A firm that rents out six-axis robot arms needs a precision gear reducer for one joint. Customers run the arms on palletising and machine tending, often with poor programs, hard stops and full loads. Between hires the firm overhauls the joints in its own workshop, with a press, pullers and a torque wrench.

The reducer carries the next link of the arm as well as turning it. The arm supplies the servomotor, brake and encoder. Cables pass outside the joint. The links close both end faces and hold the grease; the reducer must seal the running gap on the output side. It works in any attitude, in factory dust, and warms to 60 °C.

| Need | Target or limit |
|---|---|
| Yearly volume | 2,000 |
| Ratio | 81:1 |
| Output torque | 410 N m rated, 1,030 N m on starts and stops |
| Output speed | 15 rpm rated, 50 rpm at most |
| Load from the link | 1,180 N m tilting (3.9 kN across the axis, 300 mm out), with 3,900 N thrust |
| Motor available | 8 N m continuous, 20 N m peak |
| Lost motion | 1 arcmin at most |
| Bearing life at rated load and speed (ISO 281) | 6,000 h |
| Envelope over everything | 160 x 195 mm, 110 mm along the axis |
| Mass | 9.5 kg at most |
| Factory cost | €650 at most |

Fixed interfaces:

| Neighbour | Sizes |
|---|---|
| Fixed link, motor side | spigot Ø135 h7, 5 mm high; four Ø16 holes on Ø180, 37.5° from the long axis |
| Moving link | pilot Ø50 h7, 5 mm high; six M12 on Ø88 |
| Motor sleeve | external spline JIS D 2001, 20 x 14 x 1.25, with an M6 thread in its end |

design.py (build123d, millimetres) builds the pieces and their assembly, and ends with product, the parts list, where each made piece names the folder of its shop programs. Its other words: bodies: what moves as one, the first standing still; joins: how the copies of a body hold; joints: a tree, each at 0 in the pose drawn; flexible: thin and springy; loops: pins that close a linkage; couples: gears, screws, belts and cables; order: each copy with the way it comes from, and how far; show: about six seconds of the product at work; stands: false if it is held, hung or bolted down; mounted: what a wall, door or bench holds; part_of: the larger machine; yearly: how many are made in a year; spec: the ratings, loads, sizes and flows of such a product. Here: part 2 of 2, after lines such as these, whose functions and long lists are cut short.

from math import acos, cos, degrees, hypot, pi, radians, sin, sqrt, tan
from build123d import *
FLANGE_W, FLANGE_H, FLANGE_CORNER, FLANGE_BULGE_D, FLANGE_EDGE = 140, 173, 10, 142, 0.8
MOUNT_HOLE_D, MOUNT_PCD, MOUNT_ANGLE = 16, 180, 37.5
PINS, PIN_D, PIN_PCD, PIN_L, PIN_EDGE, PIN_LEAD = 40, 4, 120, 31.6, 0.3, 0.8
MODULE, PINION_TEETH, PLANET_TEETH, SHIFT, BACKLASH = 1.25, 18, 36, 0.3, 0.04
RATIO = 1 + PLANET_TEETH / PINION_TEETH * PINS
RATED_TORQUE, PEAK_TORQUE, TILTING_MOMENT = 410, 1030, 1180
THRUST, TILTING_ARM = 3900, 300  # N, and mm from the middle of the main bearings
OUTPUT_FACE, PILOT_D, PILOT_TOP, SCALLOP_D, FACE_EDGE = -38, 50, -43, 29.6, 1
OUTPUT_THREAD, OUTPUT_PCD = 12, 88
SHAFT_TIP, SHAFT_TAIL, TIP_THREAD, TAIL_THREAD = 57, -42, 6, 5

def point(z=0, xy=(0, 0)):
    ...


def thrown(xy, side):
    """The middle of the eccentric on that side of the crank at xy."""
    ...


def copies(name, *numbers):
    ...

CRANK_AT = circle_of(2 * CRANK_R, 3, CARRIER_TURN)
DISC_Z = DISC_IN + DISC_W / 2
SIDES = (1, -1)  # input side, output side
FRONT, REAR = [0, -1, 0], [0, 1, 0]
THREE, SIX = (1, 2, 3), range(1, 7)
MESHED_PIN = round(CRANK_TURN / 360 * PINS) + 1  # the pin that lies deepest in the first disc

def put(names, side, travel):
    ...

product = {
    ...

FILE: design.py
    "joins": [
        *[[f"Main cup-{n}", "Housing-1", "press"] for n in (1, 2)],
        ["Lip seal-1", "Housing-1", "press"],
        *[[f"Post sleeve-{n}", plate, "press"] for n in THREE for plate in ("Output plate-1", "Input plate-1")],
        *[[f"Carrier post-{n}", "Output plate-1", "press"] for n in THREE],
        *[[f"Carrier bolt-{n}", f"Carrier post-{n}", "glue"] for n in THREE],  # class 12.9, tightened to 15 N m and 45 degrees on, and only locked by thread compound
        *[[f"Crank cone-{m}", f"Crankshaft-{n}", "press"] for n in THREE for m in (n, n + 3)],
        *[[f"Crank cup-{n}", "Input plate-1" if n in THREE else "Output plate-1", "press"] for n in SIX],
        ["Front outer ring-1", "Input plate-1", "press"],
        ["Front inner ring-1", "Input shaft-1", "press"],
        ["Rear outer ring-1", "Output plate-1", "press"],
        ["Rear inner ring-1", "Input shaft-1", "press"],
    ],
    "joints": [
        {"name": "output", "type": "hinge", "on": "housing", "moves": "carrier", "at": point(), "axis": FRONT},
        {"name": "input", "type": "hinge", "on": "carrier", "moves": "input shaft", "at": point(), "axis": FRONT},
        *[{"name": f"crank {n}", "type": "hinge", "on": "carrier", "moves": f"crank {n}", "at": point(0, xy), "axis": FRONT} for n, xy in zip(THREE, CRANK_AT)],
        *[{"name": f"disc {n}", "type": "hinge", "on": "crank 1", "moves": f"disc {n}", "at": point(side * DISC_Z, thrown(CRANK_AT[0], side)), "axis": FRONT} for n, side in zip((1, 2), SIDES)],
    ],
    "loops": [{"between": [f"disc {d}", f"crank {n}"], "at": point(side * DISC_Z, thrown(CRANK_AT[n - 1], side)), "axis": FRONT} for d, side in zip((1, 2), SIDES) for n in (2, 3)],
    # the input turns 80 times against the carrier, which is 81 times against the housing, for one turn of the output
    "couples": [
        *[{"follows": f"crank {n}", "drive": "input", "ratio": -PINION_TEETH / PLANET_TEETH, "between": [f"Planet gear-{n}", "Input shaft-1"]} for n in THREE],
        {"follows": "output", "drive": "crank 1", "ratio": -1 / PINS, "between": ["Cycloid disc-1", f"Ring pin-{MESHED_PIN}"]},
    ],
    # built with the axis upright; the housing is turned over when the carrier is in, and again for the input shaft and for the front bearing
    "order": [
        {"group": "carrier", "steps": [
            {"put": ["Output plate-1"]},
            put(copies("Carrier post", *THREE), REAR, 78),
            put(copies("Post sleeve", *THREE), FRONT, 62),
            put(copies("Crank circlip", 4, 5, 6), REAR, 12),
            put(copies("Crank cup", 4, 5, 6), FRONT, 20),
        ]},
        # the pressed cones close the gear set: behind their washers nothing can drop out, and it is carried by the cranks
        {"group": "gear set", "steps": [
            {"put": copies("Crankshaft", *THREE)},
            put(copies("Planet gear", *THREE), FRONT, 40),
            *[step for side, numbers, disc in ((FRONT, THREE, 1), (REAR, (4, 5, 6), 2)) for step in (
                put(copies("Inner washer", *numbers), side, 30),
                put(copies("Eccentric rollers", *numbers), side, 30),
                put(copies("Cycloid disc", disc), side, 30),
                put(copies("Thrust washer", *numbers), side, 18),
                put(copies("Crank cone", *numbers), side, 15))],
        ]},
        {"put": ["Housing-1"]},
        put(["Main cup-2"], REAR, 25),
        put(["Main rollers-2"], REAR, 25),
        put(["Lip seal-1"], REAR, 15),
        put(["@carrier"], REAR, 75),
        # the cones centre in their cups, so that the discs lie in their true orbit when the pins go in, from the wide side round
        put(["@gear set"], FRONT, 70),
        put(copies("Ring pin", *range(1, PINS + 1)), FRONT, 55),
        put(["Preload ring-1"], FRONT, 25),
        put(["Main cup-1"], FRONT, 20),
        put(["Main rollers-1"], FRONT, 20),
        put(["Input plate-1"], FRONT, 25),
        put(copies("Carrier bolt", *THREE), FRONT, 42),
        put(copies("Crank cup", *THREE), FRONT, 24),
        put(copies("Crank shim", *THREE), FRONT, 12),
        put(copies("Crank circlip", *THREE), FRONT, 12),
        put(["Input shaft-1"], REAR, 102),
        put(["Rear inner ring-1", "Rear outer ring-1"], REAR, 15),
        put(["Centre circlip-1"], REAR, 8),
        put(["Shaft circlip-1"], REAR, 8),
        put(["Front inner ring-1", "Front outer ring-1"], FRONT, 30),
    ],
    "show": [
        {"move": {"input": 720}, "seconds": 1.5, "steady": True},
        {"move": {"input": 180 * (RATIO - 1)}, "seconds": 2.5},
        {"move": {"input": 0}, "seconds": 2.5},
    ],
    # sold bare: the robot brings motor, brake, encoder and cables; its links, with sealant on the six output bolts, close the grease room
    "stands": False,
    "mounted": ["Housing-1"],
    "part_of": "industrial robot arm",
    "spec": {
        "size": [FLANGE_BULGE_D, SHAFT_TIP - PILOT_TOP, FLANGE_H],
        "grams": 8600,
        "mates": [["Housing-1", f"PCD {MOUNT_PCD}"], ["Output plate-1", f"PCD {OUTPUT_PCD}"], ["Output plate-1", f"M{OUTPUT_THREAD}"]],
        "loads": [{"joint": "output", "newton_metres": PEAK_TORQUE}, {"on": "Output plate-1", "newtons": THRUST, "way": REAR, "at": point(OUTPUT_FACE)},
                  {"on": "Output plate-1", "newtons": round(1000 * TILTING_MOMENT / TILTING_ARM), "way": [0, 0, -1], "at": point(-TILTING_ARM)}],
        "work": [{"drive": "input", "by": "motor", "out": "output", "travel": 360 / (RATIO - 1), "newtons": 1000 * RATED_TORQUE}],
    },
}
